**Hand-over after the visit: lidar robot vacuum and mop, with its charging dock**

The customer is a chain of household shops. It wants its own robot for families in flats with hard floors, rugs and pets, who want one machine to vacuum and wipe the floor while they are out. It plans to take 50,000 a year.

What they ask for:

- It cleans under furniture that stands 105 mm off the floor, and turns round between chair legs 380 mm apart.
- Robot and dock together weigh no more than 3.4 kg.
- Suction is 2,700 Pa. It runs 2.5 hours at standard suction, and covers a flat of 120 m² on one charge.
- It finds its dock by itself and is full again within 6 hours. The adapter is given: 19 V, 1 A, with a 5.5 x 2.1 mm plug. The dock stands against a wall.
- It holds at least 250 ml of dust and 200 ml of water. The owner empties and fills it without turning the robot over.
- It crosses door sills 12 mm high, stops at stairs, and stops when it is lifted.
- It feels furniture with no more than 5 N, from ahead or from either side.
- Whatever winds up hair can be cleared without tools.
- It lasts 1,000 running hours, indoors, among dust, hair and splashes.
- It has to pass IEC 60335-2-2, and its battery IEC 62133.

Factory cost should stay under 85 US dollars, without the adapter.

Our side: we are an appliance maker with our own moulding shop, toolroom and assembly lines. Around us are suppliers for sheet metal, turned and milled parts, die casting, springs, rubber, foam, profiles, sintered parts, motors, batteries and circuit boards.

**Design reasoning**

**What 105 by 380 mm leaves**

The chair legs settle the outline. A square body sweeps its corners when it turns: between legs 380 apart its half diagonal may be 190, so it could be only 190 x √2 = 269 wide. A round body can use nearly the whole gap. I take a radius of 165. With the rub strip round the bumper it measures about 333 each way, which leaves room to steer.

In height, the lidar must look over everything else. I put the deck at 70 and the turret's top at 92.7. Ahead of the middle, the main board lies over battery and blower at 58.2 to 59.8. The lidar's base reaches down to 59 and would cut into it, so the turret stands 61 behind the middle, over the dust container, whose lid has its flat at 58.

The container pulls out of the rear. A bin lifted through the deck would need its opening where the turret stands, and would carry water over the electronics. From the rear, one container holds dust and water, sits right behind the brush and has the mop under it. The dust chamber is about 90 x 124 x 22, plus 36 x 124 x 18 beside the filter: 325 ml before ribs and corners. The water lies round it, with a dome for the filler, and I estimate 230 ml.

**Getting over a sill with a mouth that must touch the floor**

Suction wants the mouth close to the floor, and a 12 mm sill wants it far away. A fixed mouth fails at one or the other. So the roller's housing trails on two arms pivoted 43 ahead of the roller. Its sole glides on the floor, once flaps and bristles have bent by 1 under the housing's weight, and has ramps at both edges. The roller can sink 2.2 and rise 5.2. A soft TPE bellows joins it to the port ahead of the container.

The bumper's lower edge is at 14.4, so a 12 mm sill passes under it and meets a ramp on the chassis that climbs from 10.5 to 14. Next come the skids on the caster's fork, 8 above the floor. They leave the 22 mm caster roller a step of about 9 to climb, less than its radius of 11.

The drive wheels are 65 across. At a 12 mm edge the contact lies 51 degrees round from the bottom; with a 50 mm wheel it would be 59, which asks for much more grip. A larger wheel doesn't fit: the tyre's top is at 65, its housing's roof ends at 67.3, and the shell's underside is at 67.5.

Full, the robot weighs about 3.1 kg, or 30 N. Roller housing, mop and caster take their share, and each wheel carries about 11 N. Lifting that over the edge takes 11 N x 25 mm = 0.28 N m.

**Wheel drives**

Each wheel hangs on an arm 55 long that swings down 29 degrees, which is 27 mm of drop. The motor lies in the arm's pivot, so its leads hardly move. Three spur stages, 12:44, 12:50 and 12:44, give 56:1. At 0.9 a stage, the motor's rated 0.004 N m becomes 0.16 N m, or 5 N at each tyre. At the 1 A limit it is 0.67 N m, well above the 0.28 needed. Grip is the tighter limit: a smooth tyre would need friction of tan 51° = 1.23, so the lugs, 1.8 deep, have to hook the edge. If they slip on a square sill, they must be deepened.

The last pair then carries 0.67 / 0.0176 = 38 N on its teeth. With 5 mm of face, module 0.8 and a form factor of 0.3 that is 32 MPa, which acetal stands for short spells. Acetal and nylon gears alternate, greased, on steel pins. The steel axle runs in two sintered bushes.

At 85 rpm the robot drives 0.29 m/s. With a 148 mm roller, 120 m² in 2.5 hours needs only 0.09 m/s net, so two thirds of the time is left for overlaps and turns.

An extension spring presses each wheel down with about 6 N. That is less than the wheel carries, so the arm normally rests on its upper stop. At the end of the drop a horn on the arm trips a microswitch, and the processor stops every drive.

**Brushes, air and water**

The roller lies on the axle line between the wheels. Its gear case fills the left end. An RS-385 motor through 8.9:1 gives 0.05 N m at 1,200 rpm, or 2.8 N at the bristle tips. Two side brushes at 31:1 turn at 150 rpm and reach 2 past the body's side. A screw would need a tool whenever hair winds up, so each brush snaps over two barbs on its shaft's slit end. They overlap by 0.25 and bend with about 9 N each; on their slope that makes a pull of about 28 N.

The cost aim decides the motors. Wheels, roller and side brushes get plain brushed motors. Only the blower, which turns at up to 18,000 rpm for all of its 1,000 hours, is brushless; I buy it complete with its driver. Air goes through roller housing, container and filter to the blower, and out through a closed duct to the right grille. A flap shuts the dust inlet when the fan stops.

A small pump feeds the cloth through two nozzles. The mop plate floats on four springs, 2 down and 2.5 up, and presses with about 2.2 N.

**Feeling a chair leg**

The bumper rides on four posts in V-shaped windows. One stainless leaf at the nose pushes it forward, and the Vs centre it. Two vanes enter optical forks that look out at 45 degrees, so left and right are told apart. Their gap of 1.4 closes after 1.4 / cos 45° = 2 of the 4 mm travel. The leaf is 0.2 thick and pushes with an estimated 0.7 to 1.1 N. At 0.3 it would be 2.5 to 3.6 N, and as the Vs raise a push from the side by 3.5 / 2.5 = 1.4, that would reach 5 N before friction.

The retainer, which holds the windows, is acetal. I count on friction of 0.2, or 0.28 N under the bumper's weight. A push from ahead then takes up to 1.1 + 0.28 = 1.4 N; the wheels have 10 N. The Vs' flanks lean 36 degrees, so from the side it takes (1.1 x (0.81 + 0.2 x 0.58) + 0.28) / (0.58 - 0.2 x 0.81) = 3.1 N. On the way home the leaf has at least 0.7 x (0.81 - 0.2 x 0.58) = 0.49 N along a flank, against 0.28. In ABS, with friction of 0.3, it would be 0.45 against 0.42.

**Battery and dock**

Mean draw is 18 W, so 2.5 hours need 45 Wh. Four 18650 cells of 3.2 Ah at 14.4 V hold 46. Three would hold 35 and stop after 1.9 hours. At 0.75 A they take 4.3 hours, plus the slow end of the charge.

The dock has two sprung bronze contacts, which meet plated pads under the robot's nose. They stay dead until the dock feels the robot.

**Making 50,000 a year**

Nearly every shaped piece is moulded. Chassis and battery door, which enclose the cells, are PC-ABS V0; the other shells and cases are plain ABS, which is cheaper. Container and windows are PC.

Walls are mostly 1.6 to 2.5, with 1 degree of draft outside and 0.6 on cores. Where the mould's halves shut on each other, most edges lean 3.5 degrees. The grille holes run straight across the robot, so one slide forms each side.

One acetal pinion serves wheels and side brushes, and one arm cover fits both arms. The roller's core is an extruded profile, sawn to length. Axles are headed, contacts and the leaf spring stamped, gaskets die-cut.

**Assembly, leads and service**

Wheel arms, roller housing and side drives are built aside, then go into the chassis from above. Ducts, bumper retainer and main board follow, and the container slides in from behind. Most sockets lie along the board's edges, and plugs differ by series and poles, so a lead fits no socket where it would do harm. Leads to the top shell have slack, because they lift with it. The shell is screwed on from below, then the bumper is pushed on from ahead.

The owner unclips the roller's guard and tilts the roller out, and pulls the caster's fork off its stem, the side brushes off their shafts and the tail rollers out of their open forks, whose mouths are 0.2 narrower than the pins. Each roller's four prongs bend by 0.1 with about 6 N each; as the pin's round side spreads them, that makes a pull of about 9 N.

**Check against the brief**

- Furniture at 105: met, 92.7. Chair legs at 380: met, its body sweeps about 337 as it turns; only the side brushes' soft bristles reach further.
- Mass of 3.4 kg: 2.95 estimated, to be weighed.
- 2,700 Pa: the blower's rating; to be tested at the mouth, behind all the seals.
- 2.5 hours: 46 / 18 = 2.56 on a new pack, a thin margin, to be tested. At full suction, 45 W, it lasts about an hour.
- 120 m²: to be tested in a furnished flat.
- Charge in 6 hours, and finding the dock: to be tested.
- Dock against a wall: not shown. Its recess leaves 21.7 behind the jack, so the given adapter's plug and the bend of its cord have to be measured; if they need more, the recess must be deepened.
- Dust: met by volume, about 300 ml. Water: 230 ml, to be tested by filling. Both without turning the robot over: met.
- Sills of 12: missed for narrow square ones, else to be tested. The chassis lies at 10.5, so on a narrow sill it slides on its belly while the springs press the wheels down. A square sill narrower than about 25 can also catch between the drive wheels and the small tail rollers, whose centres are only 7 up. A ramp ahead of each tail roller must lift the tail. The tank has only 8 mm for it, too steep for the wheels to push up, so it must begin on the chassis, with a slope checked against their grip.
- Stairs and lifting: missed for stairs behind the robot, else to be tested. All four cliff sensors are in the front half, so backwards the robot relies on ground it has just crossed and on the drop switches. Those trip only when a wheel is already over the edge, so the chassis also needs a cliff sensor on each side, behind the tail rollers, which keep a full container from tipping the robot down the stairs. The mop leaves only 14 mm behind their centres, so the robot must back slowly; how slowly depends on its stopping distance, still to be measured. On the left a screw tower and the loudspeaker leave no room there for a sensor 16 long, so the sensors' places and leads have to be worked out. The model that follows has neither these sensors nor the ramps for the tail, and both must be in it before it is released.
- Touch of 5 N: to be tested from ahead and from the sides as far back as the axle, with 1.4 and 3.1 N estimated. At full speed the last 2 mm of travel pass in 7 ms, so the processor slows the robot to 0.1 m/s once the infrared sensors see furniture. The wheels' 10 N then stop it in 3.1 x 0.1² / (2 x 10) = 0.0016 m, or 1.6 mm. That leaves 0.4 mm, or 4 ms, for forks and processor to react; if they take longer, the approach must be slower. Behind the axle it is missed: nothing there feels a touch. The rear needs a sensed bumper of its own, which isn't in the model yet.
- Hair without tools: met for the roller, to be tested for the caster, whose fork comes off but keeps its roller, and for side brushes and tail rollers, whose snaps should let go at about 28 and 9 N, missed for the drive wheels, which the owner can't take off. They are boxed in between gear case and well: does the buyer accept that only a workshop clears them?
- 1,000 hours and both standards: to be tested.
- Cost under 85 dollars: not costed; bought parts, moulding and assembly have to be added up. Brushed motors, a shared pinion and plain ABS serve it.

Two more weak spots. With a full container the robot balances on its axle; without the mop, two tail rollers 0.5 off the floor catch it after half a degree. And the bellows resists the roller housing with an estimated 2.2 N fully down, as much as the housing presses on the floor, so it may not follow deep joints. The boot's fold must become thinner or deeper, and its force be worked out anew, before release.

design.py (build123d, millimetres) builds the pieces and their assembly, and ends with product, the parts list, where each made piece names the folder of its shop programs. Its other words: bodies: what moves as one, the first standing still; joins: how the copies of a body hold; joints: a tree, each at 0 in the pose drawn; after: joints that move first; holds_by: the pair that keeps a setting, or hand, or load; lifted: off the floor for this move; stops: copies that meet at the end of a range; couples: gears, screws, belts and cables; followers: pushed along until they touch; rolls: how it runs on the floor; springs: their two ends; cables: drawn only; order: each copy with the way it comes from, and how far; show: about six seconds of the product at work; comes_out: pulls right out; along: threaded on before the wire is fixed; beside: lies by the product; bends: pressed aside as the other moves; limbs: a latch, tab or flap that bends as part of its piece; yearly: how many are made in a year; spec: the ratings, loads, sizes and flows of such a product; turn: leaves its place by turning; drives: what moves each axis. Part 1 of 5:

FILE: design.py
"""Round lidar robot vacuum and mop with its charging dock. The nose points to -x, the robot's left is -y."""
import math
from functools import cache

from build123d import *


# Moulding
SHELL, WALL, CASE, THIN = 2.5, 2.0, 1.8, 1.6
DRAFT, CORE_DRAFT = 1.0, 0.6
PILOT, CLEAR, BOSS = 2.3, 3.2, 6.0  # for thread-forming screws 2.9
SMALL_PILOT, SMALL_CLEAR, SMALL_BOSS = 1.75, 2.4, 4.6  # for thread-forming screws 2.2
SCREW_DEPTH = {PILOT: 8.3, SMALL_PILOT: 5.6}  # the least depth of each pilot, 0.5 past its screw's tip
GRIP, PIN_GRIP = 0.08, 0.02  # interference in plastic: of a bush or hub, and of a thin pin
LEAD_IN = 0.3  # the chamfer at the mouth of a press fit
RIB_ROOT = 0.5  # the radius at the root of a rib or boss; between walls it is half the wall
GATE_POCKET = (6.0, 0.6)  # width and depth of a pocket for the stub of a neighbour's gate
SHUT_OFF = 3.5  # the lean of an edge along which the mould's halves shut
SIDES = (-1, 1)  # left, right

# Body
BODY_R, LEAN = 165.0, 0.03
UNDER_Z, FLOOR_Z, SKIRT_LOW, SKIRT_Z = 10.5, 14.0, 14.4, 21.0
FLOOR_ROOT = SHELL / 2  # the radius in which the chassis's walls meet its floor and roofs
EAVE_Z, CREST_Z, CREST_R, DISH_R, DECK_Z = 66.5, 76.5, 151.5, 126.0, 70.0
DECK_R, LEDGE_R, DECK_HEM_Z, NOSE_R = 139.0, 151.0, 66.0, 158.0
NOSE_RAMP, APRON_X, APRON_Z = 7.0, -80.0, 27.5
BODY_X, CHEEK_X, CHEEK_Y = 6.0, -14.0, 152.5
PANEL, PANEL_Z, ISLAND, ISLAND_Z = (138.0, 91.0, 3.0), 75.0, (133.0, 86.0, 3.0), 72.5  # half length, half width, fullness
PANEL_PEGS = [(x, s * 60.0) for x in (-70.0, 95.0) for s in SIDES]
TOWERS = [(x, s * y) for x, y in ((-116, 57), (-55, 74), (30, 149), (72, 118), (92, 121)) for s in SIDES]
TOWER_Z = 60.0
FLOOR_RIBS = [((72, 106), (72, 116), 50), ((92, 106), (92, 118), 50), ((72, 118), (92, 121), 40), ((30, 140), (30, 146), 30), ((72, 120), (72, 145), 20), ((56, 106), (56, 152), 20),
              ((25.5, 50), (37.5, 50), 21), ((-55, 74), (-55, 102), 18), ((-116, 57), (-123, 64), 18), ((-116, 57), (-111.5, 18.5), 30)]  # from, to and height, on both sides
KEY_X, KEY, KEY_PITCH, KEY_SEAT_Z, KEY_TILT = -93.0, (18.5, 11.0, 3.0), 16.6, 71.5, 3.5
GRILLE_ANGLE, GRILLE_Z, GRILLE, GRILLE_DEPTH = 66.8, 42.5, (80.0, 31.5), 0.6
GRILLE_STEP, GRILLE_RISE, GRILLE_COLUMNS, GRILLE_ROWS, GRILLE_HOLES = 0.91, 2.7, 14, 5, (1.2, 1.7, 2.2)
RESET_AT, RESET_BOSS = (40.0, 56.5), (41.0, 147.8)

# Turret and lidar
LIDAR_X, TURRET_HOLE = 61.0, 75.0
CAP, CAP_LOW, CAP_Z, INSERT = (35.5, 35.5, 2.65), 84.5, 92.5, (30.0, 30.0, 2.65)
RING_IN, RING_OUT, RING_LOW, RING_Z, RING_SCREW_R = 31.1, 35.8, 69.5, 76.0, 33.4
LIDAR_TURN, LIDAR_Z, LIDAR_LUG_R, LIDAR_LUG_ANGLES = 215.0, 64.0, 43.0, (60, 135, 225, 300)
LIDAR_MOTOR_X, BELT_Z, BELT_D, BELT_RADII = 46.0, 66.2, 1.6, (27.0, 6.5)

# Bumper
BUMPER_X, BUMPER_R, BUMPER_WALL, BUMPER_TRAVEL = -2.0, 142.5, 3.5, 4.0
BUMPER_SWAY, BUMPER_YAW, GUIDE_D, GUIDE_WASHER = 2.5, 0.7, 5.8, 11.0  # it also shifts to each side, and turns
BUMPER_ROCK, BUMPER_ROCK_X = 2.15, -40.0  # pushed back by so much, it can turn both ways about this place
GUIDE_FLANK = 3.5  # the depth of a guide window's V, steep enough for the leaf to centre the bumper against friction
BUMPER_RELIEF_X = -5.0  # from here to its ends, its inner face leans by SHUT_OFF
WINDOW_Z, WINDOW_END, WINDOW_T = (38.5, 66.0), -11.0, 2.0
BAND_END_R, BAND_SLOPE = 12.5, 0.35  # of window and rub strip: the largest radius of their ends, and the slope of their sunk edges
STRIP_Z, STRIP_END, STRIP_PROUD, STRIP_SUNK = (26.0, 35.0), -10.0, 1.8, 0.5
BUMPER_SCREW_R, BUMPER_SCREW_ANGLES = 160.2, (98, 128, 156, 204, 232, 262)
BUMPER_POSTS = [(x, s * y) for x, y in ((-143, 31), (-30, 148.2)) for s in SIDES]
BUMPER_FORKS = [(-123.0, s * 64.0, -s * 45) for s in SIDES]  # each looks out at 45 degrees, and so feels its own side
FORK_TIP, FORK_BEAM, VANE_GAP = 14.6, 2.5, 1.4  # from a fork's screw to its tips, from those to its beam, and from the beam to the resting vane
LEAF_X, LEAF_Z, LEAF_T, LEAF_R, LEAF_ROOT, LEAF_TIP = -154.0, (24.0, 32.0), 0.2, 1.2, 7.0, (-157.35, 46.0)
LEAF_SCREW, LEAF_SEAT_Z, LEAF_TAB_END, LEAF_TAB_W = (-150.0, 0.0), 34.0, -147.4, 8.0
EYE_ANGLES, EYE_R, EYE_Z, EYE_HOLES = (135, 180, 225), 134.0, 54.0, ((-4.0, -10.0), (-4.0, 10.0))
EYE_BOARD, EYE_FRONT, EYE_PITCH = ((-9.5, -14), (8, -14), (10, -12), (20.5, -12), (20.5, 12), (10, 12), (8, 14), (-9.5, 14)), 20.5, 14.0
EYE_TUNNELS, SHROUD_X, SHROUD_H, SHROUD_T = (7.0, 4.6), -0.6, 9.8, 1.2  # widths for receiver and emitter

# Gears, as (module, teeth)
SHIFT, BACKLASH = 0.3, 0.08
WHEEL_TRAIN = ((0.5, 12, 44), (0.6, 12, 50), (0.8, 12, 44))  # module, pinion, wheel of each stage
SIDE_TRAIN = ((0.5, 12, 60), (0.5, 10, 62))
ROLLER_TRAIN = ((0.7, 11, 45), (0.8, 12, 26))
GEAR_PIN, PIN_LENGTH, PIN_FLOOR, GEAR_BORE, PINION_WIDTH = 2.0, 14.0, 0.9, 2.2, 5.0
LOW_LAYER, HIGH_LAYER, SIDE_LAYERS = (2.4, 7.4), (8.0, 11.8), (3.0, 7.0, 10.5)
GEAR_GATE_R = 4.5


def spans(train):
    """The distance between the shafts of each stage."""
    return [module * (pinion + wheel) / 2 for module, pinion, wheel in train]


def ratio(train):
    return math.prod(wheel / pinion for _, pinion, wheel in train)


# Wheels
WHEEL_D, WHEEL_W, RIM_D, TRACK, LUGS = 65.0, 17.0, 57.0, 226.0, 20
AXLE_Z, AXLE_D, AXLE_HEX, AXLE_ENDS = WHEEL_D / 2, 4.0, 7.0, (-17.5, -15.0, 16.0)
AXLE_SEAT, AXLE_SEAT_Z, AXLE_TIP_D = 3.5, (4.6, 11.8), 3.0  # the knurl, 3.7 over its crests, passes the inner bush
ARM, ARM_DROP = sum(spans(WHEEL_TRAIN)), 29.0
ARM_PINS = (spans(WHEEL_TRAIN)[0], sum(spans(WHEEL_TRAIN)[:2]))
ARM_Y, ARM_RIM, ARM_RADII = TRACK / 2 + WHEEL_W / 2 + 1, 12.4, (15.2, 21.2)
ARM_EARS = ((20.0, 19.3), (20.0, -19.3), (ARM + 23.2, 0.0))
JOURNAL_D, STUB_D, LEVER, LEVER_T = 28.0, 7.0, 28.3, 4.0
WELL_X, WELL_Y, WELL_T, SHOULDER_Z, HOOD_Z = (-71.2, 35.0), (102.8, 139.2), 2.4, 56.5, 67.3
WELL_SCREWS = ((-35.0, 97.3), (40.5, 125.0), (14.0, 144.7))
SPRING_Y, SPRING_X, SPRING_D, SPRING_WIRE = ARM_Y + ARM_RIM - LEVER_T / 2, (-ARM + 3, 23.0), 7.0, 0.8
HOOK_Z, HOOK_T, HORN = 62.0, 3.6, 29.5
SWITCH_AT, SWITCH_HOLES, SWITCH_PIVOT, SWITCH_FREE = (-47.1, 121.5), ((0.0, -3.25), (0.0, 3.25)), (-5.25, -5.4), 22.0  # the horn presses it to 6.9 from its holes; it trips by 7.3
MOTOR_HOLES = 17.0

# Caster
CASTER_X, CASTER_TRAIL, CASTER_D, CASTER_W = -124.0, 5.5, 22.0, 18.0
CASTER_WELL_D, FORK_LOW, CASTER_ROOF_Z, CASTER_BOSS_Z = 42.0, 8.0, 37.0, 48.0
STEM_D, STEM_Z, STEM_COLLAR, FORK_Z = 4.0, (24.5, 50.5), (7.0, 35.6, 36.95), 28.0
STEM_GROOVE, SNAP_GROOVE = (3.2, 48.1, 48.8), (3.3, 33.6, 34.9)

# Main roller in its floating housing
ROLLER_D, ROLLER_Z, TUBE_D, TUBE_BORE, TUBE_LENGTH = 36.0, 18.0, 19.0, 8.0, 148.0
SLOT_R, SLOT_NECK, SLOT_FOOT = (5.8, 8.0), 2.2, 4.2  # four T-slots for flaps and bristles
BAR_Y, BAR_W, BAR_GAP = 26.0, 2.4, 4.4  # the guard's bars, and the gaps in the brush for them
SQUARE, SQUARE_PLAY, SQUARE_DEPTH, ROLLER_TILT = 8.0, 0.9, 6.0, 8.0
HOOD_R, HOOD_Y, NOTCH, DRIVE_NOTCH = 18.8, 79.4, 9.0, 11.0
FLOAT_X, FLOAT_ARM, FLOAT_ARM_R, TRUNNION, FLOAT_RANGE = -43.0, (78.0, 81.0), 3.0, (4.0, 89.5), (-2.9, 6.9)  # the roller sinks 2.2 and rises 5.2
FLOAT_SCREWS, SADDLE_Z = [(FLOAT_X + 4.8, s * 87.0) for s in SIDES], ROLLER_Z + TRUNNION[0] / 2 + 0.2
ROLLER_WELL = (-23.3, 24.5, -99.2, 87.5)
SNOUT_X, SNOUT_Y, SNOUT_Z, SNOUT_WALL, BOOT_T, BOOT_GRIP = 24.0, 34.0, (22.0, 33.0), 1.5, 1.0, 0.4
BOOT_WALL, BOOT_FLANGE, FOLD_X, FOLD_R = 0.7, 5.0, (26.5, 32.5), 4.0  # the fold is so thin and deep that the housing's weight bends it
DRIVE_Y, DRIVE_RIM, DRIVE_RADII, DRIVE_LEAN = 81.3, 13.0, (13.5, 18.9, 13.0), 35.0
DRIVE_SHAFTS = (0.0, spans(ROLLER_TRAIN)[1], sum(spans(ROLLER_TRAIN)))
DRIVE_EARS, DRIVE_TOP_EARS, DRIVE_MOTOR_HOLES = ((7.5, 22.4), (16.0, -22.9)), ((35.0, 16.0), (35.0, -16.0)), 16.0
ROLLER_BUSH, SOCKET_MOUTH = (14.0, 18.0, 5.0), -3.9
GUARD_Z, GUARD_X, GUARD_Y, MOUTH_X = 1.0, (11.5, 22.5), (-97.9, 86.6), 13.8  # both ramps lie inside the tyre's outline
CLIP_X, CLIP_Y, CLIP_W, LIP = 21.2, 66.0, 6.0, (156.0, 9.0, 1.0)
CLIP_RETURN, CLIP_CREST_Z = 50.0, ROLLER_Z + 0.9  # the slope of a barb's holding face, and the middle of its crest

# Side brushes
SIDE_AT, SIDE_R, SIDE_RIM, SIDE_EAR, SWEEP_R = (-93.0, 92.0), 18.3, 12.0, 22.0, 75.0  # the bristles reach 2 past the body's side
SIDE_SPAN = spans(SIDE_TRAIN)[0]
SIDE_EARS = [(SIDE_SPAN / 2, s * SIDE_EAR) for s in SIDES]
HUB_Z, HUB_SQUARE, TUFT_ANGLES = (4.6, 9.7), 4.0, (0, 90)

# Air way
FAN_AT, FAN_D, FAN_Z, FAN_EYE, FAN_EAR_Z = (-60.0, 27.0), 64.0, (18.2, 42.2), 30.0, 25.2
FAN_EAR_R, FAN_EAR_ANGLES, FAN_OUTLET = 36.5, (95, 180, 310), (12.0, 29.0, 30.0)
DUCT_R, DUCT_Z = 22.0, (43.6, 45.2, 57.2)
DUCT_SCREWS = [(-27.0, FAN_AT[1] + s * 26.5) for s in SIDES]
INLET_Y, INLET_Z, PORT_Y, PORT_X, PORT_RECESS, OUTLET_Z = 36.0, 22.0, (-44.0, 52.0), 39.2, 56.0, (DUCT_Z[1], 52.4)
EXHAUST_Z, EXHAUST_WALL, EXHAUST_SCREWS = (50.0, 65.6), 1.5, [(-52.8, 62.0), (82.3, 113.6)]
EXHAUST_MOUTH, EXHAUST_LANE, EXHAUST_TURN = (-49.0, -30.0, FAN_AT[1] + FAN_OUTLET[2], 74.5), (75.5, 99.5), (40.0, 64.0)
VENT_ANGLE, VENT_R, VENT_W, VENT_Z, SILENCER_T = 64.0, (145.0, 156.0), 44.0, (27.0, 58.0), 5.5
GASKET_T, SEAL_T, SEAL_GAP = 6.0, 3.0, 2.0  # foam at the ports, and under lid and filter: squeezed by a third

# Container and mop
BIN_X, BIN_Y, WING_X, BIN_Z, SEAM_Z, FASCIA_Z, BIN_PLAY = 42.6, 104.2, 106.9, 14.2, 38.5, 64.7, 0.4
BAY_X, BAY_Z, BAY_WALL, RAIL_Y, TANK_WALL = 40.9, 54.0, 3.0, 100.0, 2.4
TANK_DECK_Z, DECK_ROOT = SEAM_Z + TANK_WALL, 1.0  # and the radius at the root of the walls on it
DUST_X, DUST_Y, DIVIDER_X, LID_Z = 134.0, 62.0, 98.0, 56.4
DUST_RIM_Z = LID_Z - SEAL_GAP
HINGE_X, HINGE_Z, HINGE_HOLE, KNUCKLE_R, LID_TAB = 45.2, 59.0, 1.99, 2.6, (DUST_X + 3, -30.0)
EAR_W, LID_OPEN, MAGNET, MAGNETS = 8.0, 100.0, (6.0, 3.0), [(89.5, s * 55.6) for s in SIDES]
FILTER, FILTER_X, FILTER_FRAME, FILTER_Z = (45.0, 100.0, 7.0), 73.6, 3.0, TANK_DECK_Z + SEAL_GAP
LATCH_W, LATCH_TOP_Z, LATCH_POST_X, LATCH_FOOT_Z, LATCH_X, LATCH_TRAVEL = 27.0, 62.0, 146.5, 50.0, (153.2, 155.6), 3.2
LATCH_SPRING, LATCH_TONGUE, LATCH_RAMP_X, LATCH_LEDGE_X = (8.0, 0.6), 15.05, 151.0, 161.0
NOZZLES, SUCTION_AT, FILLER_AT, FILLER_D = [(122.0, s * 75.0) for s in SIDES], (122.0, 92.4), (80.0, -87.6), 16.0
DOME, DOME_Z = (45.0, 104.0, -101.7, -73.5), 57.0  # brings the tank to 230 ml
PUMP_AT, PUMP_EARS, PUMP_Z, CONTACT_Y, CONTACT_X = (84.0, 88.0), ((0.0, -9.8), (0.0, 9.8)), 46.0, 79.0, (34.0, 52.0)
PUMP_PORTS, HOSE_Z, ELBOW_Z, ELBOW_STEM = (4.4, 0.0, -4.4), 44.8, 42.2, 3.2  # the inlet and two outlets
ELBOWS = [(*SUCTION_AT, 180), (*NOZZLES[1], 160), (*NOZZLES[0], 20)]  # each with the way its barb points
COVER_X, COVER_Y, COVER_Z, COVER_T, COVER_SCREWS = (66.0, 102.0, 141.3), (-81.0, 102.6), (48.8, 55.7), 1.3, [(72.0, 69.0), (110.0, 98.0), (112.6, -70.0)]
FLAP_AT, FLAP, FLAP_LEAN, FLAP_OPEN, FLAP_PIN = (46.3, 36.9), (16.2, 76.0, 1.2), 4.0, 93.0, (2.0, 40.7)  # the one-way door in the dirt inlet
DIRECTOR = (0.6, 0.4)  # width and height of the ridge that melts in the tank's ultrasonic weld
TAIL_AT, TAIL_D, TAIL_W, TAIL_Z = (57.0, 88.0), 13.0, 8.0, 7.0  # two rollers, 0.5 off the floor, catch the tail
MOP_TIP, MOP_X, MOP_Y, MOP_R, MOP_Z, CLOTH_T = (71.0, 6.0), 89.0, 137.0, 163.5, (1.5, 7.0), 1.5
MOP_PEGS, MOP_STUDS, PEG_D = [(x, s * y) for x, y in ((97, 92), (146, 54)) for s in SIDES], [(93.0, s * 129.0) for s in SIDES], 5.0
MOP_RANGE, MOP_SPRING, MOP_SPRING_Z = (-2.0, 2.5), (4.8, 0.3), (BIN_Z + 5.5, BIN_Z + 13.5)  # it floats on four springs, which press with 2.2 N
MOP_CLIP_X, MOP_CLIP_Y, MOP_CLIP_W = 112.0, 85.0, 6.0
MOP_TAPES = [*((97.0, y) for y in (-80, -44, 0, 44, 80)), *((118.0, s * 44) for s in SIDES)]  # these cells have their floor below, for the cloth's hook tape

# Battery, boards and sensors
PACK_X, PACK_Y, PACK_ROOF_Z = (-98.0, -26.0), (-48.0, -9.4), 51.7
PACK_AT, PACK_PAD = (sum(PACK_X) / 2, sum(PACK_Y) / 2), (48.0, 30.0, 3.0)
DOOR_EARS, DOOR_EAR_Z = ((-90.0, -4.6), (-32.0, -52.8)), 16.2
NICHE, NICHE_Z, SOCKET_AT, SOCKET, SOCKET_Z, SOCKET_EAR = (-71.0, -41.0, -64.0, -42.0), 40.0, (-63.0, -56.0), (10.0, 5.8), 47.5, 9.0
BOARD_T, BOARD_Z, KEY_BOARD_Z = 1.6, 58.2, 65.0
BOARD_OUTLINE = ((-124, -40), (-102, -62), (-34, -62), (-34, 56), (-51, 56), (-51, 62), (-102, 62), (-124, 40))
BOARD_HOLES = ((-92.0, -42.0), (-40.0, -42.0), (-104.0, 42.0), (-40.0, 51.0))
KEY_BOARD, KEY_HOLES = (60.0, 18.0), ((-26.0, 0.0), (26.0, 0.0))
PLUG_Z = BOARD_Z + BOARD_T + 2.2
EDGE_PLUGS = {**{f"{name} {hand}": ((x, s * 62), 90 * s) for hand, s in (("left", -1), ("right", 1)) for name, x in (("brush", -96), ("floor", -87), ("drop", -78), ("wheel", -65))},
              **{name: ((-34, y), 0) for name, y in (("roller", -32), ("battery", -19), ("lidar", -4), ("fan", 9), ("pump", 20))}, "speaker": ((-46, -62), -90),
              **{name: ((-124, y), 180) for name, y in (("nose left", -33), ("pads", -20), ("nose right", 33))}}  # the mouth of each, and the way it faces
TOP_PLUGS = {"eye right": (-100, 51), "eye middle": (-116, 20), "eye left": (-100, -51), "keys": (-76, 27), "reset": (-86, 44)}
EYE_PLUG, KEY_PLUG = (-6.0, 0.0), (17.6, 9.0)
PADS, PAD, PAD_T, PAD_TAB_W, PAD_FOLD = [(-122.0, s * 35.0) for s in SIDES], (20.0, 18.0), 0.3, 5.0, 3.0
CLIFFS, CLIFF, SENSOR_Z = [(x, s * y, turn) for x, y, turn in ((-137, 52, 0), (-84, 119, 180)) for s in SIDES], (8.0, 16.0), 22.0
CLIFF_EAR, SPEAKER_R, SPEAKER_EAR = 8.0, 153.0, 19.0

# Dock, drawn where it is when the robot has docked; it stands DOCK_AWAY further ahead
DOCK_AWAY, DOCK_X, DOCK_Y, DOCK_CORNER, RAMP_X = 250.0, (-235.0, -188.5), 62.0, 10.0, -100.0
DOCK_LOW, DOCK_DECK_Z, BAND_Z, DOCK_Z = 1.0, 45.5, 70.0, 71.8
RECESS_Y, RECESS_Z, RECESS_X, CORD_POST_Y, NOTCH_DEPTH, JACK_Z = 48.0, (8.0, 43.5), -211.3, 31.5, 4.8, 34.0
CORD_POST, CORD_POST_Z, CORD_HOOK, CORD_TOOTH = 12.0, 23.75, (4.5, 2.0), (1.9, 3.2)
DOCK_CAP_SCREWS = [(-200.0, s * 51.0) for s in SIDES]
DOCK_BASE_SCREWS = [(x, s * y) for x, y in ((-200, 38), (-181, 52)) for s in SIDES]
DOCK_FEET = [(x, s * 50.0) for x in (-222.0, -122.0) for s in SIDES]
DOCK_BOARD, DOCK_BOARD_AT, DOCK_BOARD_HOLES = (24.0, 80.0), (-218.0, 0.0, 52.0), ((0.0, -35.0), (0.0, 35.0))
DOCK_PLUGS = ((7.0, -28.0), (7.0, -20.0))
BAFFLE_X, BAFFLE_FINS, BAFFLE_Z, LAMP_PITCH = (-204.0, -193.5), (-34.0, -3.0, 3.0, 34.0), 60.0, 12.0
FINGER = ((-172.0, 4.45), (-134.0, 4.45), (-123.5, 14.95), (-114.5, 5.95))  # middle line of a dock contact
FINGER_T, FINGER_R, FINGER_W, FINGER_PEGS = 0.5, 3.0, 8.0, (-169.0, -162.0)
FINGER_PEG_D, FINGER_HEAD = 2.0, (4.0, 0.75)  # the pegs are heat-staked to heads of this width and height

CUT = Mode.SUBTRACT


# Outlines and features that the pieces share
def polar(r, angle, x=0.0, y=0.0):
    return x + r * math.cos(math.radians(angle)), y + r * math.sin(math.radians(angle))


def slope(height, draft=DRAFT):
    return abs(height) * math.tan(math.radians(draft))


def radius_at(z):
    """The radius of the body's side, which leans in."""
    return BODY_R - (z - SKIRT_Z) * LEAN


def moved(spots, x, y, angle=0.0):
    return [tuple((Pos(x, y) * Rot(0, 0, angle) * Pos(*spot)).position)[:2] for spot in spots]


def shape(points, r=0.0):
    with BuildSketch() as sketch:
        area = sum(a[0] * b[1] - a[1] * b[0] for a, b in zip(points, [*points[1:], points[0]]))
        Polygon(*(points if area > 0 else points[::-1]), align=None)
        if r:
            fillet(sketch.vertices(), r)
    return sketch.face()


def rect(x0, x1, y0, y1, r=0.0):
    return shape([(x0, y0), (x1, y0), (x1, y1), (x0, y1)], r)


def pad(spot, length, width, r=0.0):
    return rect(spot[0] - length / 2, spot[0] + length / 2, spot[1] - width / 2, spot[1] + width / 2, r)


def disc(d, spot=(0, 0)):
    return Pos(*spot) * Face(Wire.make_circle(d / 2))


def discs(d, spots):
    return [disc(d, spot) for spot in spots]


def web(a, b, t):
    """The outline of a straight rib from a to b."""
    return Pos(*a) * Rot(0, 0, math.degrees(math.atan2(b[1] - a[1], b[0] - a[0]))) * rect(0, math.dist(a, b), -t / 2, t / 2)


def hexagon(flats):
    return shape([polar(flats / math.sqrt(3), a) for a in range(0, 360, 60)])


def hull(a, ra, b, rb):
    """The outline round two circles."""
    way = math.degrees(math.atan2(b[1] - a[1], b[0] - a[0]))
    turn = math.degrees(math.acos((ra - rb) / math.dist(a, b)))
    with BuildSketch() as sketch:
        with BuildLine():
            near = ThreePointArc(*(polar(ra, way + t, *a) for t in (turn, 180, -turn)))
            far = ThreePointArc(*(polar(rb, way + t, *b) for t in (-turn, 0, turn)))
            Line(near @ 1, far @ 0)
            Line(far @ 1, near @ 0)
        make_face()
    return sketch.face()


def oval(size, grow=0.0, x=0.0):
    """A superellipse of half length, half width and fullness."""
    a, b, n = size[0] + grow, size[1] + grow, size[2]
    ways = [polar(1, 7.5 * k) for k in range(48)]
    reach = [(abs(c) ** n + abs(s) ** n) ** (-1 / n) for c, s in ways]
    return Face(Wire([Edge.make_spline([(x + a * c * r, b * s * r, 0) for (c, s), r in zip(ways, reach)], periodic=True)]))


def bent(points, radius, t):
    """The section of a strip of thickness t along a middle line, with bends of that inner radius."""
    line = [Vector(p) for p in points]
    ways = [(b - a).normalized() for a, b in zip(line, line[1:])]
    across = [Vector(-w.Y, w.X) for w in (ways[0], *ways, ways[-1])]
    out = [(a + b) / (1 + a.dot(b)) * t / 2 for a, b in zip(across, across[1:])]
    face = shape([tuple(p)[:2] for p in [*(p + o for p, o in zip(line, out)), *[p - o for p, o in zip(line, out)][::-1]]])
    for p, o, a, b in zip(line[1:], out[1:], ways, ways[1:]):
        inward = math.copysign(1, a.cross(b).Z)
        for corner, r in ((p + o * inward, radius), (p - o * inward, radius + t)):
            face = face.fillet_2d(r, [face.vertices().sort_by_distance(corner)[0]])
    return face


def spur(module, teeth, shift):
    """An involute gear of 20 degrees. A pinion (shifted out) has a tooth on +x, a wheel (shifted in) a gap."""
    pitch_r = module * teeth / 2
    base, root = pitch_r * math.cos(math.radians(20)), pitch_r + module * (shift - 1.25)
    tip, foot = pitch_r + module * (shift + (0.9 if shift > 0 else 1)), max(base, root)
    involute = lambda r: math.tan(math.acos(base / r)) - math.acos(base / r)
    half = lambda r: math.degrees((math.pi / 2 + 2 * shift * math.tan(math.radians(20)) - BACKLASH) / teeth + involute(pitch_r) - involute(r))
    flank, edges = (foot, (foot + tip) / 2, tip), []
    for k in range(teeth):
        at = (k + 0.5 * (shift < 0)) * 360 / teeth
        up, down = [polar(r, at - half(r)) for r in flank], [polar(r, at + half(r)) for r in flank[::-1]]
        then = at + 360 / teeth - half(foot)
        gap = [down[-1], *([polar(root, at + half(foot)), polar(root, then)] if root < foot else []), polar(foot, then)]
        edges += [Edge.make_three_point_arc(*up), Edge.make_line(up[-1], down[0]), Edge.make_three_point_arc(*down)]
        edges += [Edge.make_line(a, b) for a, b in zip(gap, gap[1:])]
    return Face(Wire(edges))


def prisms(outlines, z0, z1, draft=DRAFT, on=Plane.XY):
    """Outlines drawn at z0 and extruded to z1, narrowing by the draft."""
    solids = []
    for face in outlines if isinstance(outlines, list) else [outlines]:
        face, way = face if face.normal_at().Z > 0 else -face, Vector(0, 0, abs(z1 - z0))
        solid = Solid.extrude_taper(face, way, draft) if draft else Solid.extrude(face, way)
        solids.append(on.location * Pos(0, 0, z0) * (solid if z1 > z0 else solid.mirror(Plane.XY)))
    return solids


def rise(outlines, z0, z1, mode=Mode.ADD, draft=DRAFT, on=Plane.XY):
    """An extrusion with draft, in the piece that is being built."""
    add(prisms(outlines, z0, z1, draft, on), mode=mode)


def flat(outlines, z0, z1, mode=Mode.ADD, on=Plane.XY):
    """An extrusion without draft."""
    rise(outlines, z0, z1, mode, 0, on)


def post(spot, z0, z1, d):
    """A round boss whose tip, at z1, is d across."""
    return prisms(disc(d + 2 * slope(z1 - z0, CORE_DRAFT), spot), z0, z1, CORE_DRAFT)[0]


def pin(spot, z0, z1, d, on=Plane.XY):
    """The room of a core pin whose root, at z0, is d across."""
    return prisms(disc(d, spot), z0, z1, CORE_DRAFT, on)[0]


def bosses(spots, z0, z1, d=BOSS, mode=Mode.ADD):
    add([post(spot, z0, z1, d) for spot in spots], mode=mode)


def holes(spots, z0, z1, d=PILOT, on=Plane.XY):
    add([pin(spot, z0, z1, d, on) for spot in spots], mode=CUT)


def turned(points, spot=(0, 0)):
    """A solid of revolution about z, from (radius, z) corners."""
    return Pos(*spot) * Solid.revolve(Plane.XZ * shape(points), 360, Axis.Z)


def seat(spot, z0, z1, d):
    """A bore for a press fit, with a lead-in at its mouth, z0."""
    lead = z0 + math.copysign(LEAD_IN, z1 - z0)
    add(turned([(0, z0), (d / 2 + LEAD_IN, z0), (d / 2, lead), (d / 2, z1), (0, z1)], spot), mode=CUT)


def rib_body(outline, z0, z1):
    """A wall that stands on z0 and has that outline at its top, z1."""
    return prisms(Face(outline.outer_wire().offset_2d(slope(z1 - z0, CORE_DRAFT), Kind.INTERSECTION)), z0, z1, CORE_DRAFT)[0]


def rib(outline, z0, z1):
    add(rib_body(outline, z0, z1))


def wall_roots(body, z):
    """The inside corners between the floors or ceilings at that height and their walls."""
    faces = [(face, face.center().Z - z) for face in body.faces()]
    roots = []
    for floor in (face for face, height in faces if abs(height) < 0.01 and face.is_planar and abs(face.normal_at().Z) > 0.99):
        walls = {edge for face, height in faces if height * floor.normal_at().Z > 0.01 for edge in face.edges()}
        roots += [edge for edge in floor.edges() if edge in walls]
    return ShapeList(roots)


def footed(body, r, z):
    """A wall or a boss that stands on z, with a radius at its root."""
    slab = prisms(pad((0, 0), 800, 800), z, z - 1, 0)[0]
    whole = body + slab
    return whole.fillet(r, wall_roots(whole, z)) - slab


def hung(body, r, z):
    """A wall or a boss that hangs from z, with a radius at its root."""
    level = Plane.XY.offset(z)
    return footed(body.mirror(level), r, z).mirror(level)


def rounded(body, r, z):
    """A box or a room with all its edges rounded, but those of its open side at z."""
    faces = {}
    for face in body.faces():
        for edge in face.edges():
            faces.setdefault(edge, []).append(face.normal_at(edge @ 0.5))
    return body.fillet(r, [edge for edge, normals in faces.items() if normals[0].get_angle(normals[-1]) > 20 and abs((edge @ 0.5).Z - z) > 0.01])


def mirrored(piece):
    with BuildPart() as other:
        add(piece)
        mirror(about=Plane.XZ, mode=Mode.REPLACE)
    return other.part


def both(spots):
    return [(x, s * y) for s in SIDES for x, y in spots]


def across(side, y0, y1):
    return side * y0, side * y1


# Places that follow from the sizes
ALONG_Y = Plane(origin=(0, 0, 0), x_dir=(1, 0, 0), z_dir=(0, -1, 0))  # sketches in x and z; depth runs to the left
FAN_EARS = [polar(FAN_EAR_R, a, *FAN_AT) for a in FAN_EAR_ANGLES]
RING_SCREWS = [polar(RING_SCREW_R, a) for a in range(30, 360, 90)]
LIDAR_LUGS = [polar(LIDAR_LUG_R, a) for a in LIDAR_LUG_ANGLES]
LIDAR_SCREWS = moved(LIDAR_LUGS, LIDAR_X, 0, LIDAR_TURN)
BUMPER_SCREWS = [polar(BUMPER_SCREW_R, a) for a in BUMPER_SCREW_ANGLES]
EYE_SCREWS = [spot for a in EYE_ANGLES for spot in moved(EYE_HOLES, *polar(EYE_R, a), a)]
FORK_SCREWS = [(x, y) for x, y, _ in BUMPER_FORKS]
SIDE_SCREWS = [spot for s in SIDES for spot in moved(SIDE_EARS, SIDE_AT[0], s * SIDE_AT[1], -90 * s)]
CLIFF_SCREWS = [polar(CLIFF_EAR, turn, x, y) for x, y, turn in CLIFFS]
SPEAKER_SCREWS = moved([(0, s * SPEAKER_EAR) for s in SIDES], *polar(SPEAKER_R, -GRILLE_ANGLE), -GRILLE_ANGLE)
KEY_SCREWS, PUMP_SCREWS = moved(KEY_HOLES, KEY_X, 0), moved(PUMP_EARS, *PUMP_AT)
SWITCH_SCREWS, SOCKET_SCREW = moved(SWITCH_HOLES, *SWITCH_AT), (SOCKET_AT[0] + SOCKET_EAR, SOCKET_AT[1])
DOCK_BOARD_SCREWS = moved(DOCK_BOARD_HOLES, *DOCK_BOARD_AT[:2])
DRIVE_SCREWS = moved(DRIVE_EARS, 0, ROLLER_Z, 90 - DRIVE_LEAN)  # in x and z
CLIPS = [(x * CLIP_X, s * CLIP_Y) for x in SIDES for s in SIDES]


# Shells
@cache
def skin(inset=0.0):
    """The body as one turned solid: leaning side, rounded rim, crest and dished deck."""
    low = SKIRT_Z - inset
    with BuildPart() as body:
        with BuildSketch(Plane.XZ):
            with BuildLine():
                side = Polyline((DISH_R, DECK_Z - inset), (0, DECK_Z - inset), (0, low), (radius_at(low) - inset, low), (radius_at(EAVE_Z) - inset, EAVE_Z))
                rim = ThreePointArc(side @ 1, (161.2 - 0.77 * inset, 72.7 - 0.64 * inset), (CREST_R + 4 - 0.24 * inset, CREST_Z - 0.3 - 0.97 * inset))
                crest = Line(rim @ 1, (CREST_R + 0.3 * inset, CREST_Z - inset))
                ThreePointArc(crest @ 1, (DECK_R + 0.24 * inset, DECK_Z + 1.6 - 0.97 * inset), side @ 0)
            make_face()
        revolve(axis=Axis.Z)
    return body.part


def shell_plan(inset):
    """Rear half, deck and the cheeks that reach under the bumper's ends."""
    with BuildPart() as plan:
        rise(rect(BODY_X + inset, 170, -170, 170), SKIRT_Z - inset, 80, draft=CORE_DRAFT)
        rise(rect(CHEEK_X - 3 * inset, 20, inset - CHEEK_Y, CHEEK_Y - inset), SKIRT_Z - inset, DECK_HEM_Z + WALL - inset, draft=CORE_DRAFT)
        corner = [(-4 + inset, 137 - 0.7 * inset), (8 + 1.5 * inset, 154.5 - 0.7 * inset), (20, 150)]
        rise([disc(2 * (DECK_R - inset)), shape([*corner, *[(x, -y) for x, y in corner[::-1]]])], DECK_HEM_Z - inset, 80)
    return plan.part


def on_side(along, z):
    """Where a point of the grille, measured along the side from its middle, lies in x and z."""
    return polar(radius_at(z), GRILLE_ANGLE + math.degrees(along / BODY_R))[0], z


def grille_field():
    r, half = GRILLE[1] / 2, (GRILLE[0] - GRILLE[1]) / 2
    ends = [[(*on_side(*polar(r, a + turn, x, GRILLE_Z)), 0) for a in range(-90, 91, 15)] for x, turn in ((half, 0), (-half, 180))]
    return Face(Wire([*map(Edge.make_spline, ends), Edge.make_line(ends[0][-1], ends[1][0]), Edge.make_line(ends[1][-1], ends[0][0])]))


def grille_holes(side):
    """Staggered rows of holes that shrink towards the edge; on the right the reset hole takes the place of one."""
    found = []
    for row in range(-GRILLE_ROWS, GRILLE_ROWS + 1):
        last = GRILLE_COLUMNS + 1 - abs(row) if row else GRILLE_COLUMNS - 1
        for column in range(-last, last + 1, 2):
            depth = min(GRILLE_ROWS - abs(row), (last - abs(column) + 1 - (abs(row) > 0)) // 2 + (abs(row) % 2 == 0), 2)
            hole = disc(GRILLE_HOLES[depth], on_side(math.radians(column * GRILLE_STEP) * BODY_R, GRILLE_Z + row * GRILLE_RISE))
            found.append(disc(GRILLE_HOLES[2], RESET_AT) if (side, row, column) == (1, GRILLE_ROWS, last) else hole)
    return found


def shell_openings():
    """Room for the container behind, and for the bumper under the ledge, where the cheeks' hidden edges lean."""
    cheek = CHEEK_X + 0.6 + slope(DECK_HEM_Z - SKIRT_Z + 1, SHUT_OFF)
    return [*prisms(rect(WING_X - BIN_PLAY, 300, -140, 140), SKIRT_Z - 1, FASCIA_Z + 0.3, CORE_DRAFT), *prisms(rect(-300, cheek, -300, 300), SKIRT_Z - 1, DECK_HEM_Z, SHUT_OFF)]


def make_top_shell():
    crest = [spot for spot in [*TOWERS, RESET_BOSS] if math.hypot(*spot) > CREST_R - 1]
    seats = [(TOWERS, TOWER_Z, BOSS, PILOT), (LIDAR_SCREWS, LIDAR_Z, BOSS, PILOT), (KEY_SCREWS, KEY_BOARD_Z + BOARD_T, SMALL_BOSS, SMALL_PILOT),
             (EYE_SCREWS, EYE_Z + BOARD_T + SHROUD_T, SMALL_BOSS, SMALL_PILOT), ([RESET_BOSS], TOWER_Z, SMALL_BOSS, SMALL_PILOT)]  # places, foot, size and pilot
    with BuildPart() as shell:
        add(skin() & shell_plan(0))
        flat(oval(ISLAND), DECK_Z - 1, ISLAND_Z)
        rise(disc(2 * LEDGE_R), DECK_HEM_Z, DECK_HEM_Z + WALL)
        add(skin(SHELL) & shell_plan(SHELL), mode=CUT)
        add(rounded(prisms(oval(ISLAND, -SHELL), DECK_Z - 3, DECK_Z, 0)[0], SHELL / 2, DECK_Z - 3), mode=CUT)
        add(shell_openings(), mode=CUT)
        # Front frame behind the bumper, with a notch for each infrared board
        apron = turned([(LEDGE_R, DECK_HEM_Z), (LEDGE_R - 0.4, APRON_Z), (LEDGE_R - 2, APRON_Z), (LEDGE_R - 2.4, DECK_HEM_Z)])
        notches = prisms([Rot(0, 0, a) * rect(EYE_R, BODY_R, -13, 13) for a in EYE_ANGLES], APRON_Z, DECK_HEM_Z + 1, CORE_DRAFT)
        apron = hung(apron, WALL / 2, DECK_HEM_Z) & prisms(disc(2 * LEDGE_R), DECK_HEM_Z, APRON_Z, 0)[0]
        add((apron & prisms(rect(-BODY_R, APRON_X, -BODY_R, BODY_R), DECK_HEM_Z, APRON_Z, CORE_DRAFT)[0]).cut(*notches))
        # Ribs that press the container's lid on its seals, with a lead-in, and the catch for its latch
        lid_top = LID_Z + THIN + 0.2
        lead_in = prisms(shape([(106, lid_top), (118, lid_top), (118, lid_top + 3)]), -60, 60, 0, ALONG_Y)[0]
        add([*(hung(runner, THIN / 2, DECK_Z) - lead_in for runner in prisms([rect(BIN_X + 6, 116, *across(s, 48.2, 49.8)) for s in SIDES], DECK_Z, lid_top, CORE_DRAFT)),
             *prisms(rect(LATCH_X[1] - 0.15, LATCH_X[1] + 2.1, -LATCH_W / 2, LATCH_W / 2), CREST_Z - 2.2, FASCIA_Z + 0.1, CORE_DRAFT)])
        # Seat of the turret, screw bosses and the seat of the key pad
        add(hung(prisms(disc(2 * RING_OUT + 4.4, (LIDAR_X, 0)), DECK_Z, RING_LOW - THIN, 0)[0], SHELL / 2, DECK_Z))
        add([post(spot, CREST_Z - WALL if spot in crest else DECK_Z, foot, d) for spots, foot, d, _ in seats for spot in spots])
        add([*prisms(disc(2 * RING_OUT + 0.4, (LIDAR_X, 0)), RING_LOW, ISLAND_Z, 0), *prisms(oval(KEY, 2.8, KEY_X), KEY_SEAT_Z, ISLAND_Z, 0)], mode=CUT)
        flat([disc(2 * RING_IN - 0.6, (LIDAR_X, 0)), *discs(SMALL_CLEAR, moved(RING_SCREWS, LIDAR_X, 0)), *(pad((KEY_X + s * KEY_PITCH / 2, 0), 8.4, 8.4, 1) for s in SIDES), *discs(3.2, PANEL_PEGS)], DECK_HEM_Z, ISLAND_Z, CUT)
        flat([Pos(LIDAR_X, 0) * pocket for pocket in gate_pockets(RING_OUT - 2.6, RING_OUT)], RING_LOW, RING_LOW - GATE_POCKET[1], CUT)
        add([pin(spot, foot, ISLAND_Z if foot > TOWER_Z else DECK_Z - 1.7, pilot) for spots, foot, _, pilot in seats for spot in spots], mode=CUT)
        add([prisms(grille_field(), -s * 120, -s * 170, 0, ALONG_Y)[0] - skin(GRILLE_DEPTH) for s in SIDES], mode=CUT)
        add([hole for s in SIDES for hole in prisms(grille_holes(s), -s * 125, -s * 165, 0, ALONG_Y)], mode=CUT)  # holes run straight across the robot
    return shell.part


def make_panel():
    with BuildPart() as panel:
        flat(oval(PANEL), ISLAND_Z, PANEL_Z)
        fillet(panel.faces().sort_by(Axis.Z)[-1].edges(), 1.0)
        flat([disc(TURRET_HOLE, (LIDAR_X, 0)), oval(KEY, 0.2, KEY_X)], ISLAND_Z, PANEL_Z, CUT)
        flat(discs(2.8, PANEL_PEGS), DECK_Z, ISLAND_Z)
    return panel.part

def make_key_pad():
    with BuildPart() as keys:
        flat(oval(KEY, 0, KEY_X), KEY_SEAT_Z, PANEL_Z + 0.4)
        fillet(keys.faces().sort_by(Axis.Z)[-1].edges(), 0.4)
        flat(oval(KEY, 2.5, KEY_X), KEY_SEAT_Z, ISLAND_Z)
        flat(oval(KEY, -1.2, KEY_X), KEY_SEAT_Z, PANEL_Z - 1.1, CUT)
        bosses([(KEY_X + s * KEY_PITCH / 2, 0) for s in SIDES], PANEL_Z - 1.1, KEY_BOARD_Z + BOARD_T + 5.25, 3.5)
    return keys.part


def gate_pockets(r0, r1):
    """Cage and insert fit four ways round, so each way has its pocket."""
    return [Rot(0, 0, a) * rect(r0, r1, -GATE_POCKET[0] / 2, GATE_POCKET[0] / 2) for a in range(0, 360, 90)]


def turret_notches():
    return [Rot(0, 0, a) * rect(RING_IN - 1, RING_IN + 0.7, -4, 4) for a in range(45, 360, 90)]


def make_turret_cage():
    tray = CAP_LOW + CASE
    with BuildPart() as cage:
        loft([Pos(0, 0, CAP_LOW) * oval(CAP), Pos(0, 0, CAP_Z) * oval(CAP, -0.2)])
        loft([Pos(0, 0, tray) * oval(CAP, -2.4), Pos(0, 0, CAP_Z + 1) * oval(CAP, -2.2)], mode=CUT)
        add(turned([(RING_IN - 1, CAP_LOW - 1), (RING_IN - 1, CAP_LOW + 0.05), (40, CAP_LOW + 0.7), (40, CAP_LOW - 1)]), mode=CUT)
        add(turned([(RING_IN - 1, RING_LOW), (RING_OUT - 0.15, RING_LOW), (RING_OUT, RING_Z - 0.6), (RING_IN - 1, RING_Z)]))
        waist = [(2.8, RING_Z - 1), (2.8, RING_Z - 0.2), (1.4, RING_Z + 1.2), (1.4, CAP_LOW - 1), (2.6, CAP_LOW + 0.2), (2.6, CAP_LOW + 1)]
        for angle in range(0, 360, 90):
            flat(shape([*waist, *[(-x, z) for x, z in waist[::-1]]]), RING_IN - 0.5, CAP[0] - 0.5, on=Plane.YZ.rotated((0, 0, angle)))
        rise(disc(2 * RING_IN), RING_LOW, tray + 1, CUT, CORE_DRAFT)
        holes(RING_SCREWS, RING_LOW, RING_Z - 1, SMALL_PILOT)
        rise(turret_notches(), RING_LOW, RING_Z + 0.5, CUT)
        flat(gate_pockets(RING_IN - 1, CAP[0] - 2.5), tray, tray - GATE_POCKET[1], CUT)
    return cage.part


def make_turret_insert():
    foot, groove = CAP_LOW + CASE, CAP_Z - 2
    with BuildPart() as insert:
        flat(oval(INSERT), groove - 0.5, CAP_Z + 0.2)
        fillet(insert.faces().sort_by(Axis.Z)[-1].edges(), 1.0)
        loft([Pos(0, 0, foot) * oval(CAP, -2.5), Pos(0, 0, groove) * oval(CAP, -2.6)])
        flat(oval(CAP, -4.1), foot, groove - THIN, CUT)
        flat(oval(INSERT, -THIN), foot, CAP_Z + 0.2 - CASE, CUT)
    return insert.part


def band_ends(low, high, end):
    """A band's outline from the side."""
    return rect(-190, end, low - 0.2, high + 0.2, min((high - low) / 2, BAND_END_R))


def band(heights, end, proud, sunk, play=0.0):
    """A band round the bumper with round ends; its edges slope, so that the slide comes away from its seat."""
    low, high = heights[0] - play, heights[1] + play
    ring = [(radius_at(low) - sunk, low + BAND_SLOPE * sunk), (radius_at(low), low), (radius_at(high), high), (radius_at(high) - sunk, high - BAND_SLOPE * sunk)]
    if proud:
        ring[2:2] = [(radius_at(low) + proud, low + 0.5), (radius_at(high) + proud, high - 0.5)]
    return turned(ring) & prisms(band_ends(low, high, end + play), -170, 170, 0, ALONG_Y)[0]


def eye_openings():
    """One for each emitter and each receiver."""
    return [pad((moved([(BODY_R - 3, s * EYE_PITCH / 2)], 0, 0, a)[0][1], EYE_Z + 5.5), -10.5 * math.cos(math.radians(a)), 10, 2) for a in EYE_ANGLES for s in SIDES]


def bumper_cone():
    """It lies within the bumper's wall, and comes to the surface inside both ends."""
    return prisms(disc(2 * (BODY_R - WALL)), SKIRT_Z, CREST_Z, SHUT_OFF)[0]


def make_bumper():
    with BuildPart() as bumper:
        add(skin())
        add(skin(SHELL), mode=CUT)
        step = WINDOW_Z[0] - 2.5
        add(turned([(radius_at(step) - 1.5, step), (radius_at(step) - BUMPER_WALL, step), (radius_at(71.5) - BUMPER_WALL, 71.5), (radius_at(EAVE_Z) - 1.5, EAVE_Z)]))
        add(turned([(BUMPER_R - 1, 69), (BUMPER_R + 1.7, 69), (BUMPER_R + 1.9, 72), (BUMPER_R - 1, 71.5)]))
        rise(disc(2 * BUMPER_R + 0.2), CREST_Z + 1, DECK_HEM_Z, CUT)
        end = [(-10, 139), (0, 154), (0, 170), (-170, 170)]
        rise(shape([*end, *[(x, -y) for x, y in end[::-1]]]), SKIRT_Z, 80, Mode.INTERSECT)
        add(bumper_cone() & prisms(rect(BUMPER_RELIEF_X, 20, -170, 170), SKIRT_Z, DECK_Z - 1, DRAFT)[0], mode=CUT)
        pillars = [hull(polar(BUMPER_SCREW_R, a), 2.7, polar(BUMPER_SCREW_R + 2.5, a), 2.0) for a in BUMPER_SCREW_ANGLES]
        add([pillar & skin(1.5) for pillar in prisms(pillars, 76, SKIRT_Z, 0.52)])
        holes(BUMPER_SCREWS, SKIRT_Z, SKIRT_Z + 14, SMALL_PILOT)
        add([band(WINDOW_Z, WINDOW_END, 0.2, WINDOW_T, 0.1), band(STRIP_Z, STRIP_END, 0.2, STRIP_SUNK, 0.05)], mode=CUT)
        flat(eye_openings(), -170, -95, CUT, Plane.YZ)
    return bumper.part


def make_window():
    with BuildPart() as window:
        add(band(WINDOW_Z, WINDOW_END, 0, WINDOW_T))
    return window.part


def make_rub_strip():
    with BuildPart() as strip:
        add(band(STRIP_Z, STRIP_END, STRIP_PROUD, STRIP_SUNK))
    return strip.part


def guide_window(spot, grow=0.0):
    """The room of a guide post: the spring draws it into the point of a V, and a blow from any side drives it out."""
    sway, back = BUMPER_SWAY, BUMPER_TRAVEL
    path = shape([(0, 0), (-GUIDE_FLANK, sway), (-back, sway), (-back, -sway), (-GUIDE_FLANK, -sway)])
    return Pos(*spot) * Face(path.outer_wire().offset_2d(GUIDE_D / 2 + 0.05 + grow))


def make_retainer():
    """The black lower edge of the bumper, with the windows that let it float and the vanes for the collision forks."""
    under, inner, posts = SKIRT_Z - WALL, 161.0, moved(BUMPER_POSTS, -BUMPER_X, 0)
    with BuildPart() as retainer:
        add(turned([(inner, SKIRT_Z), (inner, under), (BODY_R - 2.3, under), (BODY_R - 2.2, SKIRT_LOW), (BODY_R - 0.9, SKIRT_LOW), (BODY_R, SKIRT_Z)]))
        flat(rect(-170, 0, -170, 170), UNDER_Z, SKIRT_Z, Mode.INTERSECT)
        necks = [web(spot, polar(BODY_R + 5, math.degrees(math.atan2(spot[1], spot[0] - 5))), 11) for spot in posts]
        vanes = [Pos(x - BUMPER_X, y) * Rot(0, 0, turn) * rect(-34, FORK_BEAM - FORK_TIP - VANE_GAP, *across(-s, -2.5, 7)) for s, (x, y, turn) in zip(SIDES, BUMPER_FORKS)]
        flat([*(guide_window(spot, 2.6) for spot in posts), *((outline & disc(2 * inner + 2)).face() for outline in (*necks, *vanes)), *discs(5.6, BUMPER_SCREWS)], under, SKIRT_Z)
        # The rear windows are open towards the wheel wells
        flat([*map(guide_window, posts), *(pad((x, y - math.copysign(7.4, y)), 30, 8) for x, y in posts[2:]), *discs(SMALL_CLEAR, BUMPER_SCREWS)], under, SKIRT_Z, CUT)
    return retainer.part


def eye_tunnels():
    """The receiver's and the emitter's, both open ahead, and a closed room between them for the board's small parts."""
    back, (left, right) = SHROUD_X + SHROUD_T, [(s * EYE_PITCH / 2 - w / 2, s * EYE_PITCH / 2 + w / 2) for s, w in zip(SIDES, EYE_TUNNELS)]
    rooms = [rect(back, EYE_FRONT + 2, *left), rect(back, EYE_FRONT + 2, *right), rect(back, EYE_FRONT - 1.4 * SHROUD_T, left[1] + SHROUD_T, right[0] - SHROUD_T)]
    return [rounded(room, SHROUD_T / 2, 0) for room in prisms(rooms, 0, SHROUD_H - SHROUD_T, CORE_DRAFT)]


def eye_front():
    """All that lies behind the shroud's leaning front."""
    return prisms(rect(-EYE_FRONT, EYE_FRONT, -40, 40), 0, SHROUD_H, SHUT_OFF)[0]


def make_eye_shroud():
    """Black tunnels on an infrared board, so that the receiver doesn't see its emitter, nor the emitter's image in the window."""
    with BuildPart() as shroud:
        rise(rect(SHROUD_X, EYE_FRONT, *(s * ((EYE_PITCH + w) / 2 + SHROUD_T) for s, w in zip(SIDES, EYE_TUNNELS))), 0, SHROUD_H, draft=CORE_DRAFT)
        fillet(shroud.edges().filter_by(lambda edge: edge.center().Z > 0.1 and edge.center().X < EYE_FRONT - 1), 1.5 * SHROUD_T)
        flat([hull((x, y), 2.6, (1, math.copysign(7, y)), 2.6) for x, y in EYE_HOLES], 0, SHROUD_T)
        fillet(wall_roots(shroud.part, SHROUD_T), SHROUD_T / 2)
        add(eye_tunnels(), mode=CUT)
        add(eye_front(), mode=Mode.INTERSECT)
        flat(discs(SMALL_CLEAR, EYE_HOLES), 0, SHROUD_T, CUT)
    return shroud.part


LEAF_LINE = [(LEAF_TIP[0], -LEAF_TIP[1]), (LEAF_X, -LEAF_ROOT), (LEAF_X, LEAF_ROOT), LEAF_TIP]
LEAF_TAB_LINE = [(LEAF_X, LEAF_Z[1]), (LEAF_X, LEAF_SEAT_Z + LEAF_T / 2), (LEAF_TAB_END, LEAF_SEAT_Z + LEAF_T / 2)]


def make_leaf_spring():
    with BuildPart() as leaf:
        flat(bent(LEAF_LINE, LEAF_R, LEAF_T), *LEAF_Z)
        flat(bent(LEAF_TAB_LINE, LEAF_R, LEAF_T), -LEAF_TAB_W / 2, LEAF_TAB_W / 2, on=ALONG_Y)
        flat(disc(SMALL_CLEAR, LEAF_SCREW), LEAF_SEAT_Z - 1, LEAF_SEAT_Z + 1, CUT)
    return leaf.part


# Chassis
def wheel_well(side, grow=0.0):
    return rect(WELL_X[0] - grow, WELL_X[1] + grow, *across(side, WELL_Y[0] - grow, WELL_Y[1] + grow), 4.4 + grow)


def saddles(side, reach=3):
    """The two bearings of an arm's pivot, split between chassis and wheel housing."""
    seats = ((JOURNAL_D + 0.4, WELL_Y[0] - reach, WELL_Y[0] + 1), (2 * ARM_RADII[0], WELL_Y[0] + 0.1, WELL_Y[0] + 5), (STUB_D + 0.3, WELL_Y[1] - 1, WELL_Y[1] + reach))
    return [prisms(disc(d, (-ARM, AXLE_Z)), *across(-side, y0, y1), 0, ALONG_Y)[0] for d, y0, y1 in seats]


def roller_well():
    """The opening in which the roller's housing floats, with room for its gear case."""
    x0, x1, y0, y1 = ROLLER_WELL
    return shape([(x0, y0), (x1 + 8, y0), (x1 + 8, -DRIVE_Y + 9), (x1, -DRIVE_Y + 9), (x1, y1), (x0, y1)], 1)


def dirt_port():
    return prisms(rect(-INLET_Y, INLET_Y, INLET_Z, SEAM_Z, 2), PORT_X + 1, PORT_X - BAY_WALL - 1, DRAFT, Plane.YZ)[0]


def pack_bay(grow=0.0):
    return rect(PACK_X[0] - grow, PACK_X[1] + grow, PACK_Y[0] - grow, PACK_Y[1] + grow, 3 + grow)


def plug_niche(grow=0.0):
    """The room beside the pack for its lead and plug."""
    return rect(NICHE[0] - grow, NICHE[1] + grow, NICHE[2] - grow, NICHE[3], 3 + grow)


def door_ears(r):
    return [hull((x, y), r, (x, y + math.copysign(8, sum(PACK_Y) / 2 - y)), r) for x, y in DOOR_EARS]


def arm_stop_x():
    """Where the floor's edge meets the arm's lower side at full drop."""
    tilt = math.asin((ARM_RADII[1] - ARM_RADII[0]) / ARM) + math.radians(ARM_DROP)
    return -ARM + ((AXLE_Z - FLOOR_Z) * math.cos(tilt) - ARM_RADII[0]) / math.sin(tilt)
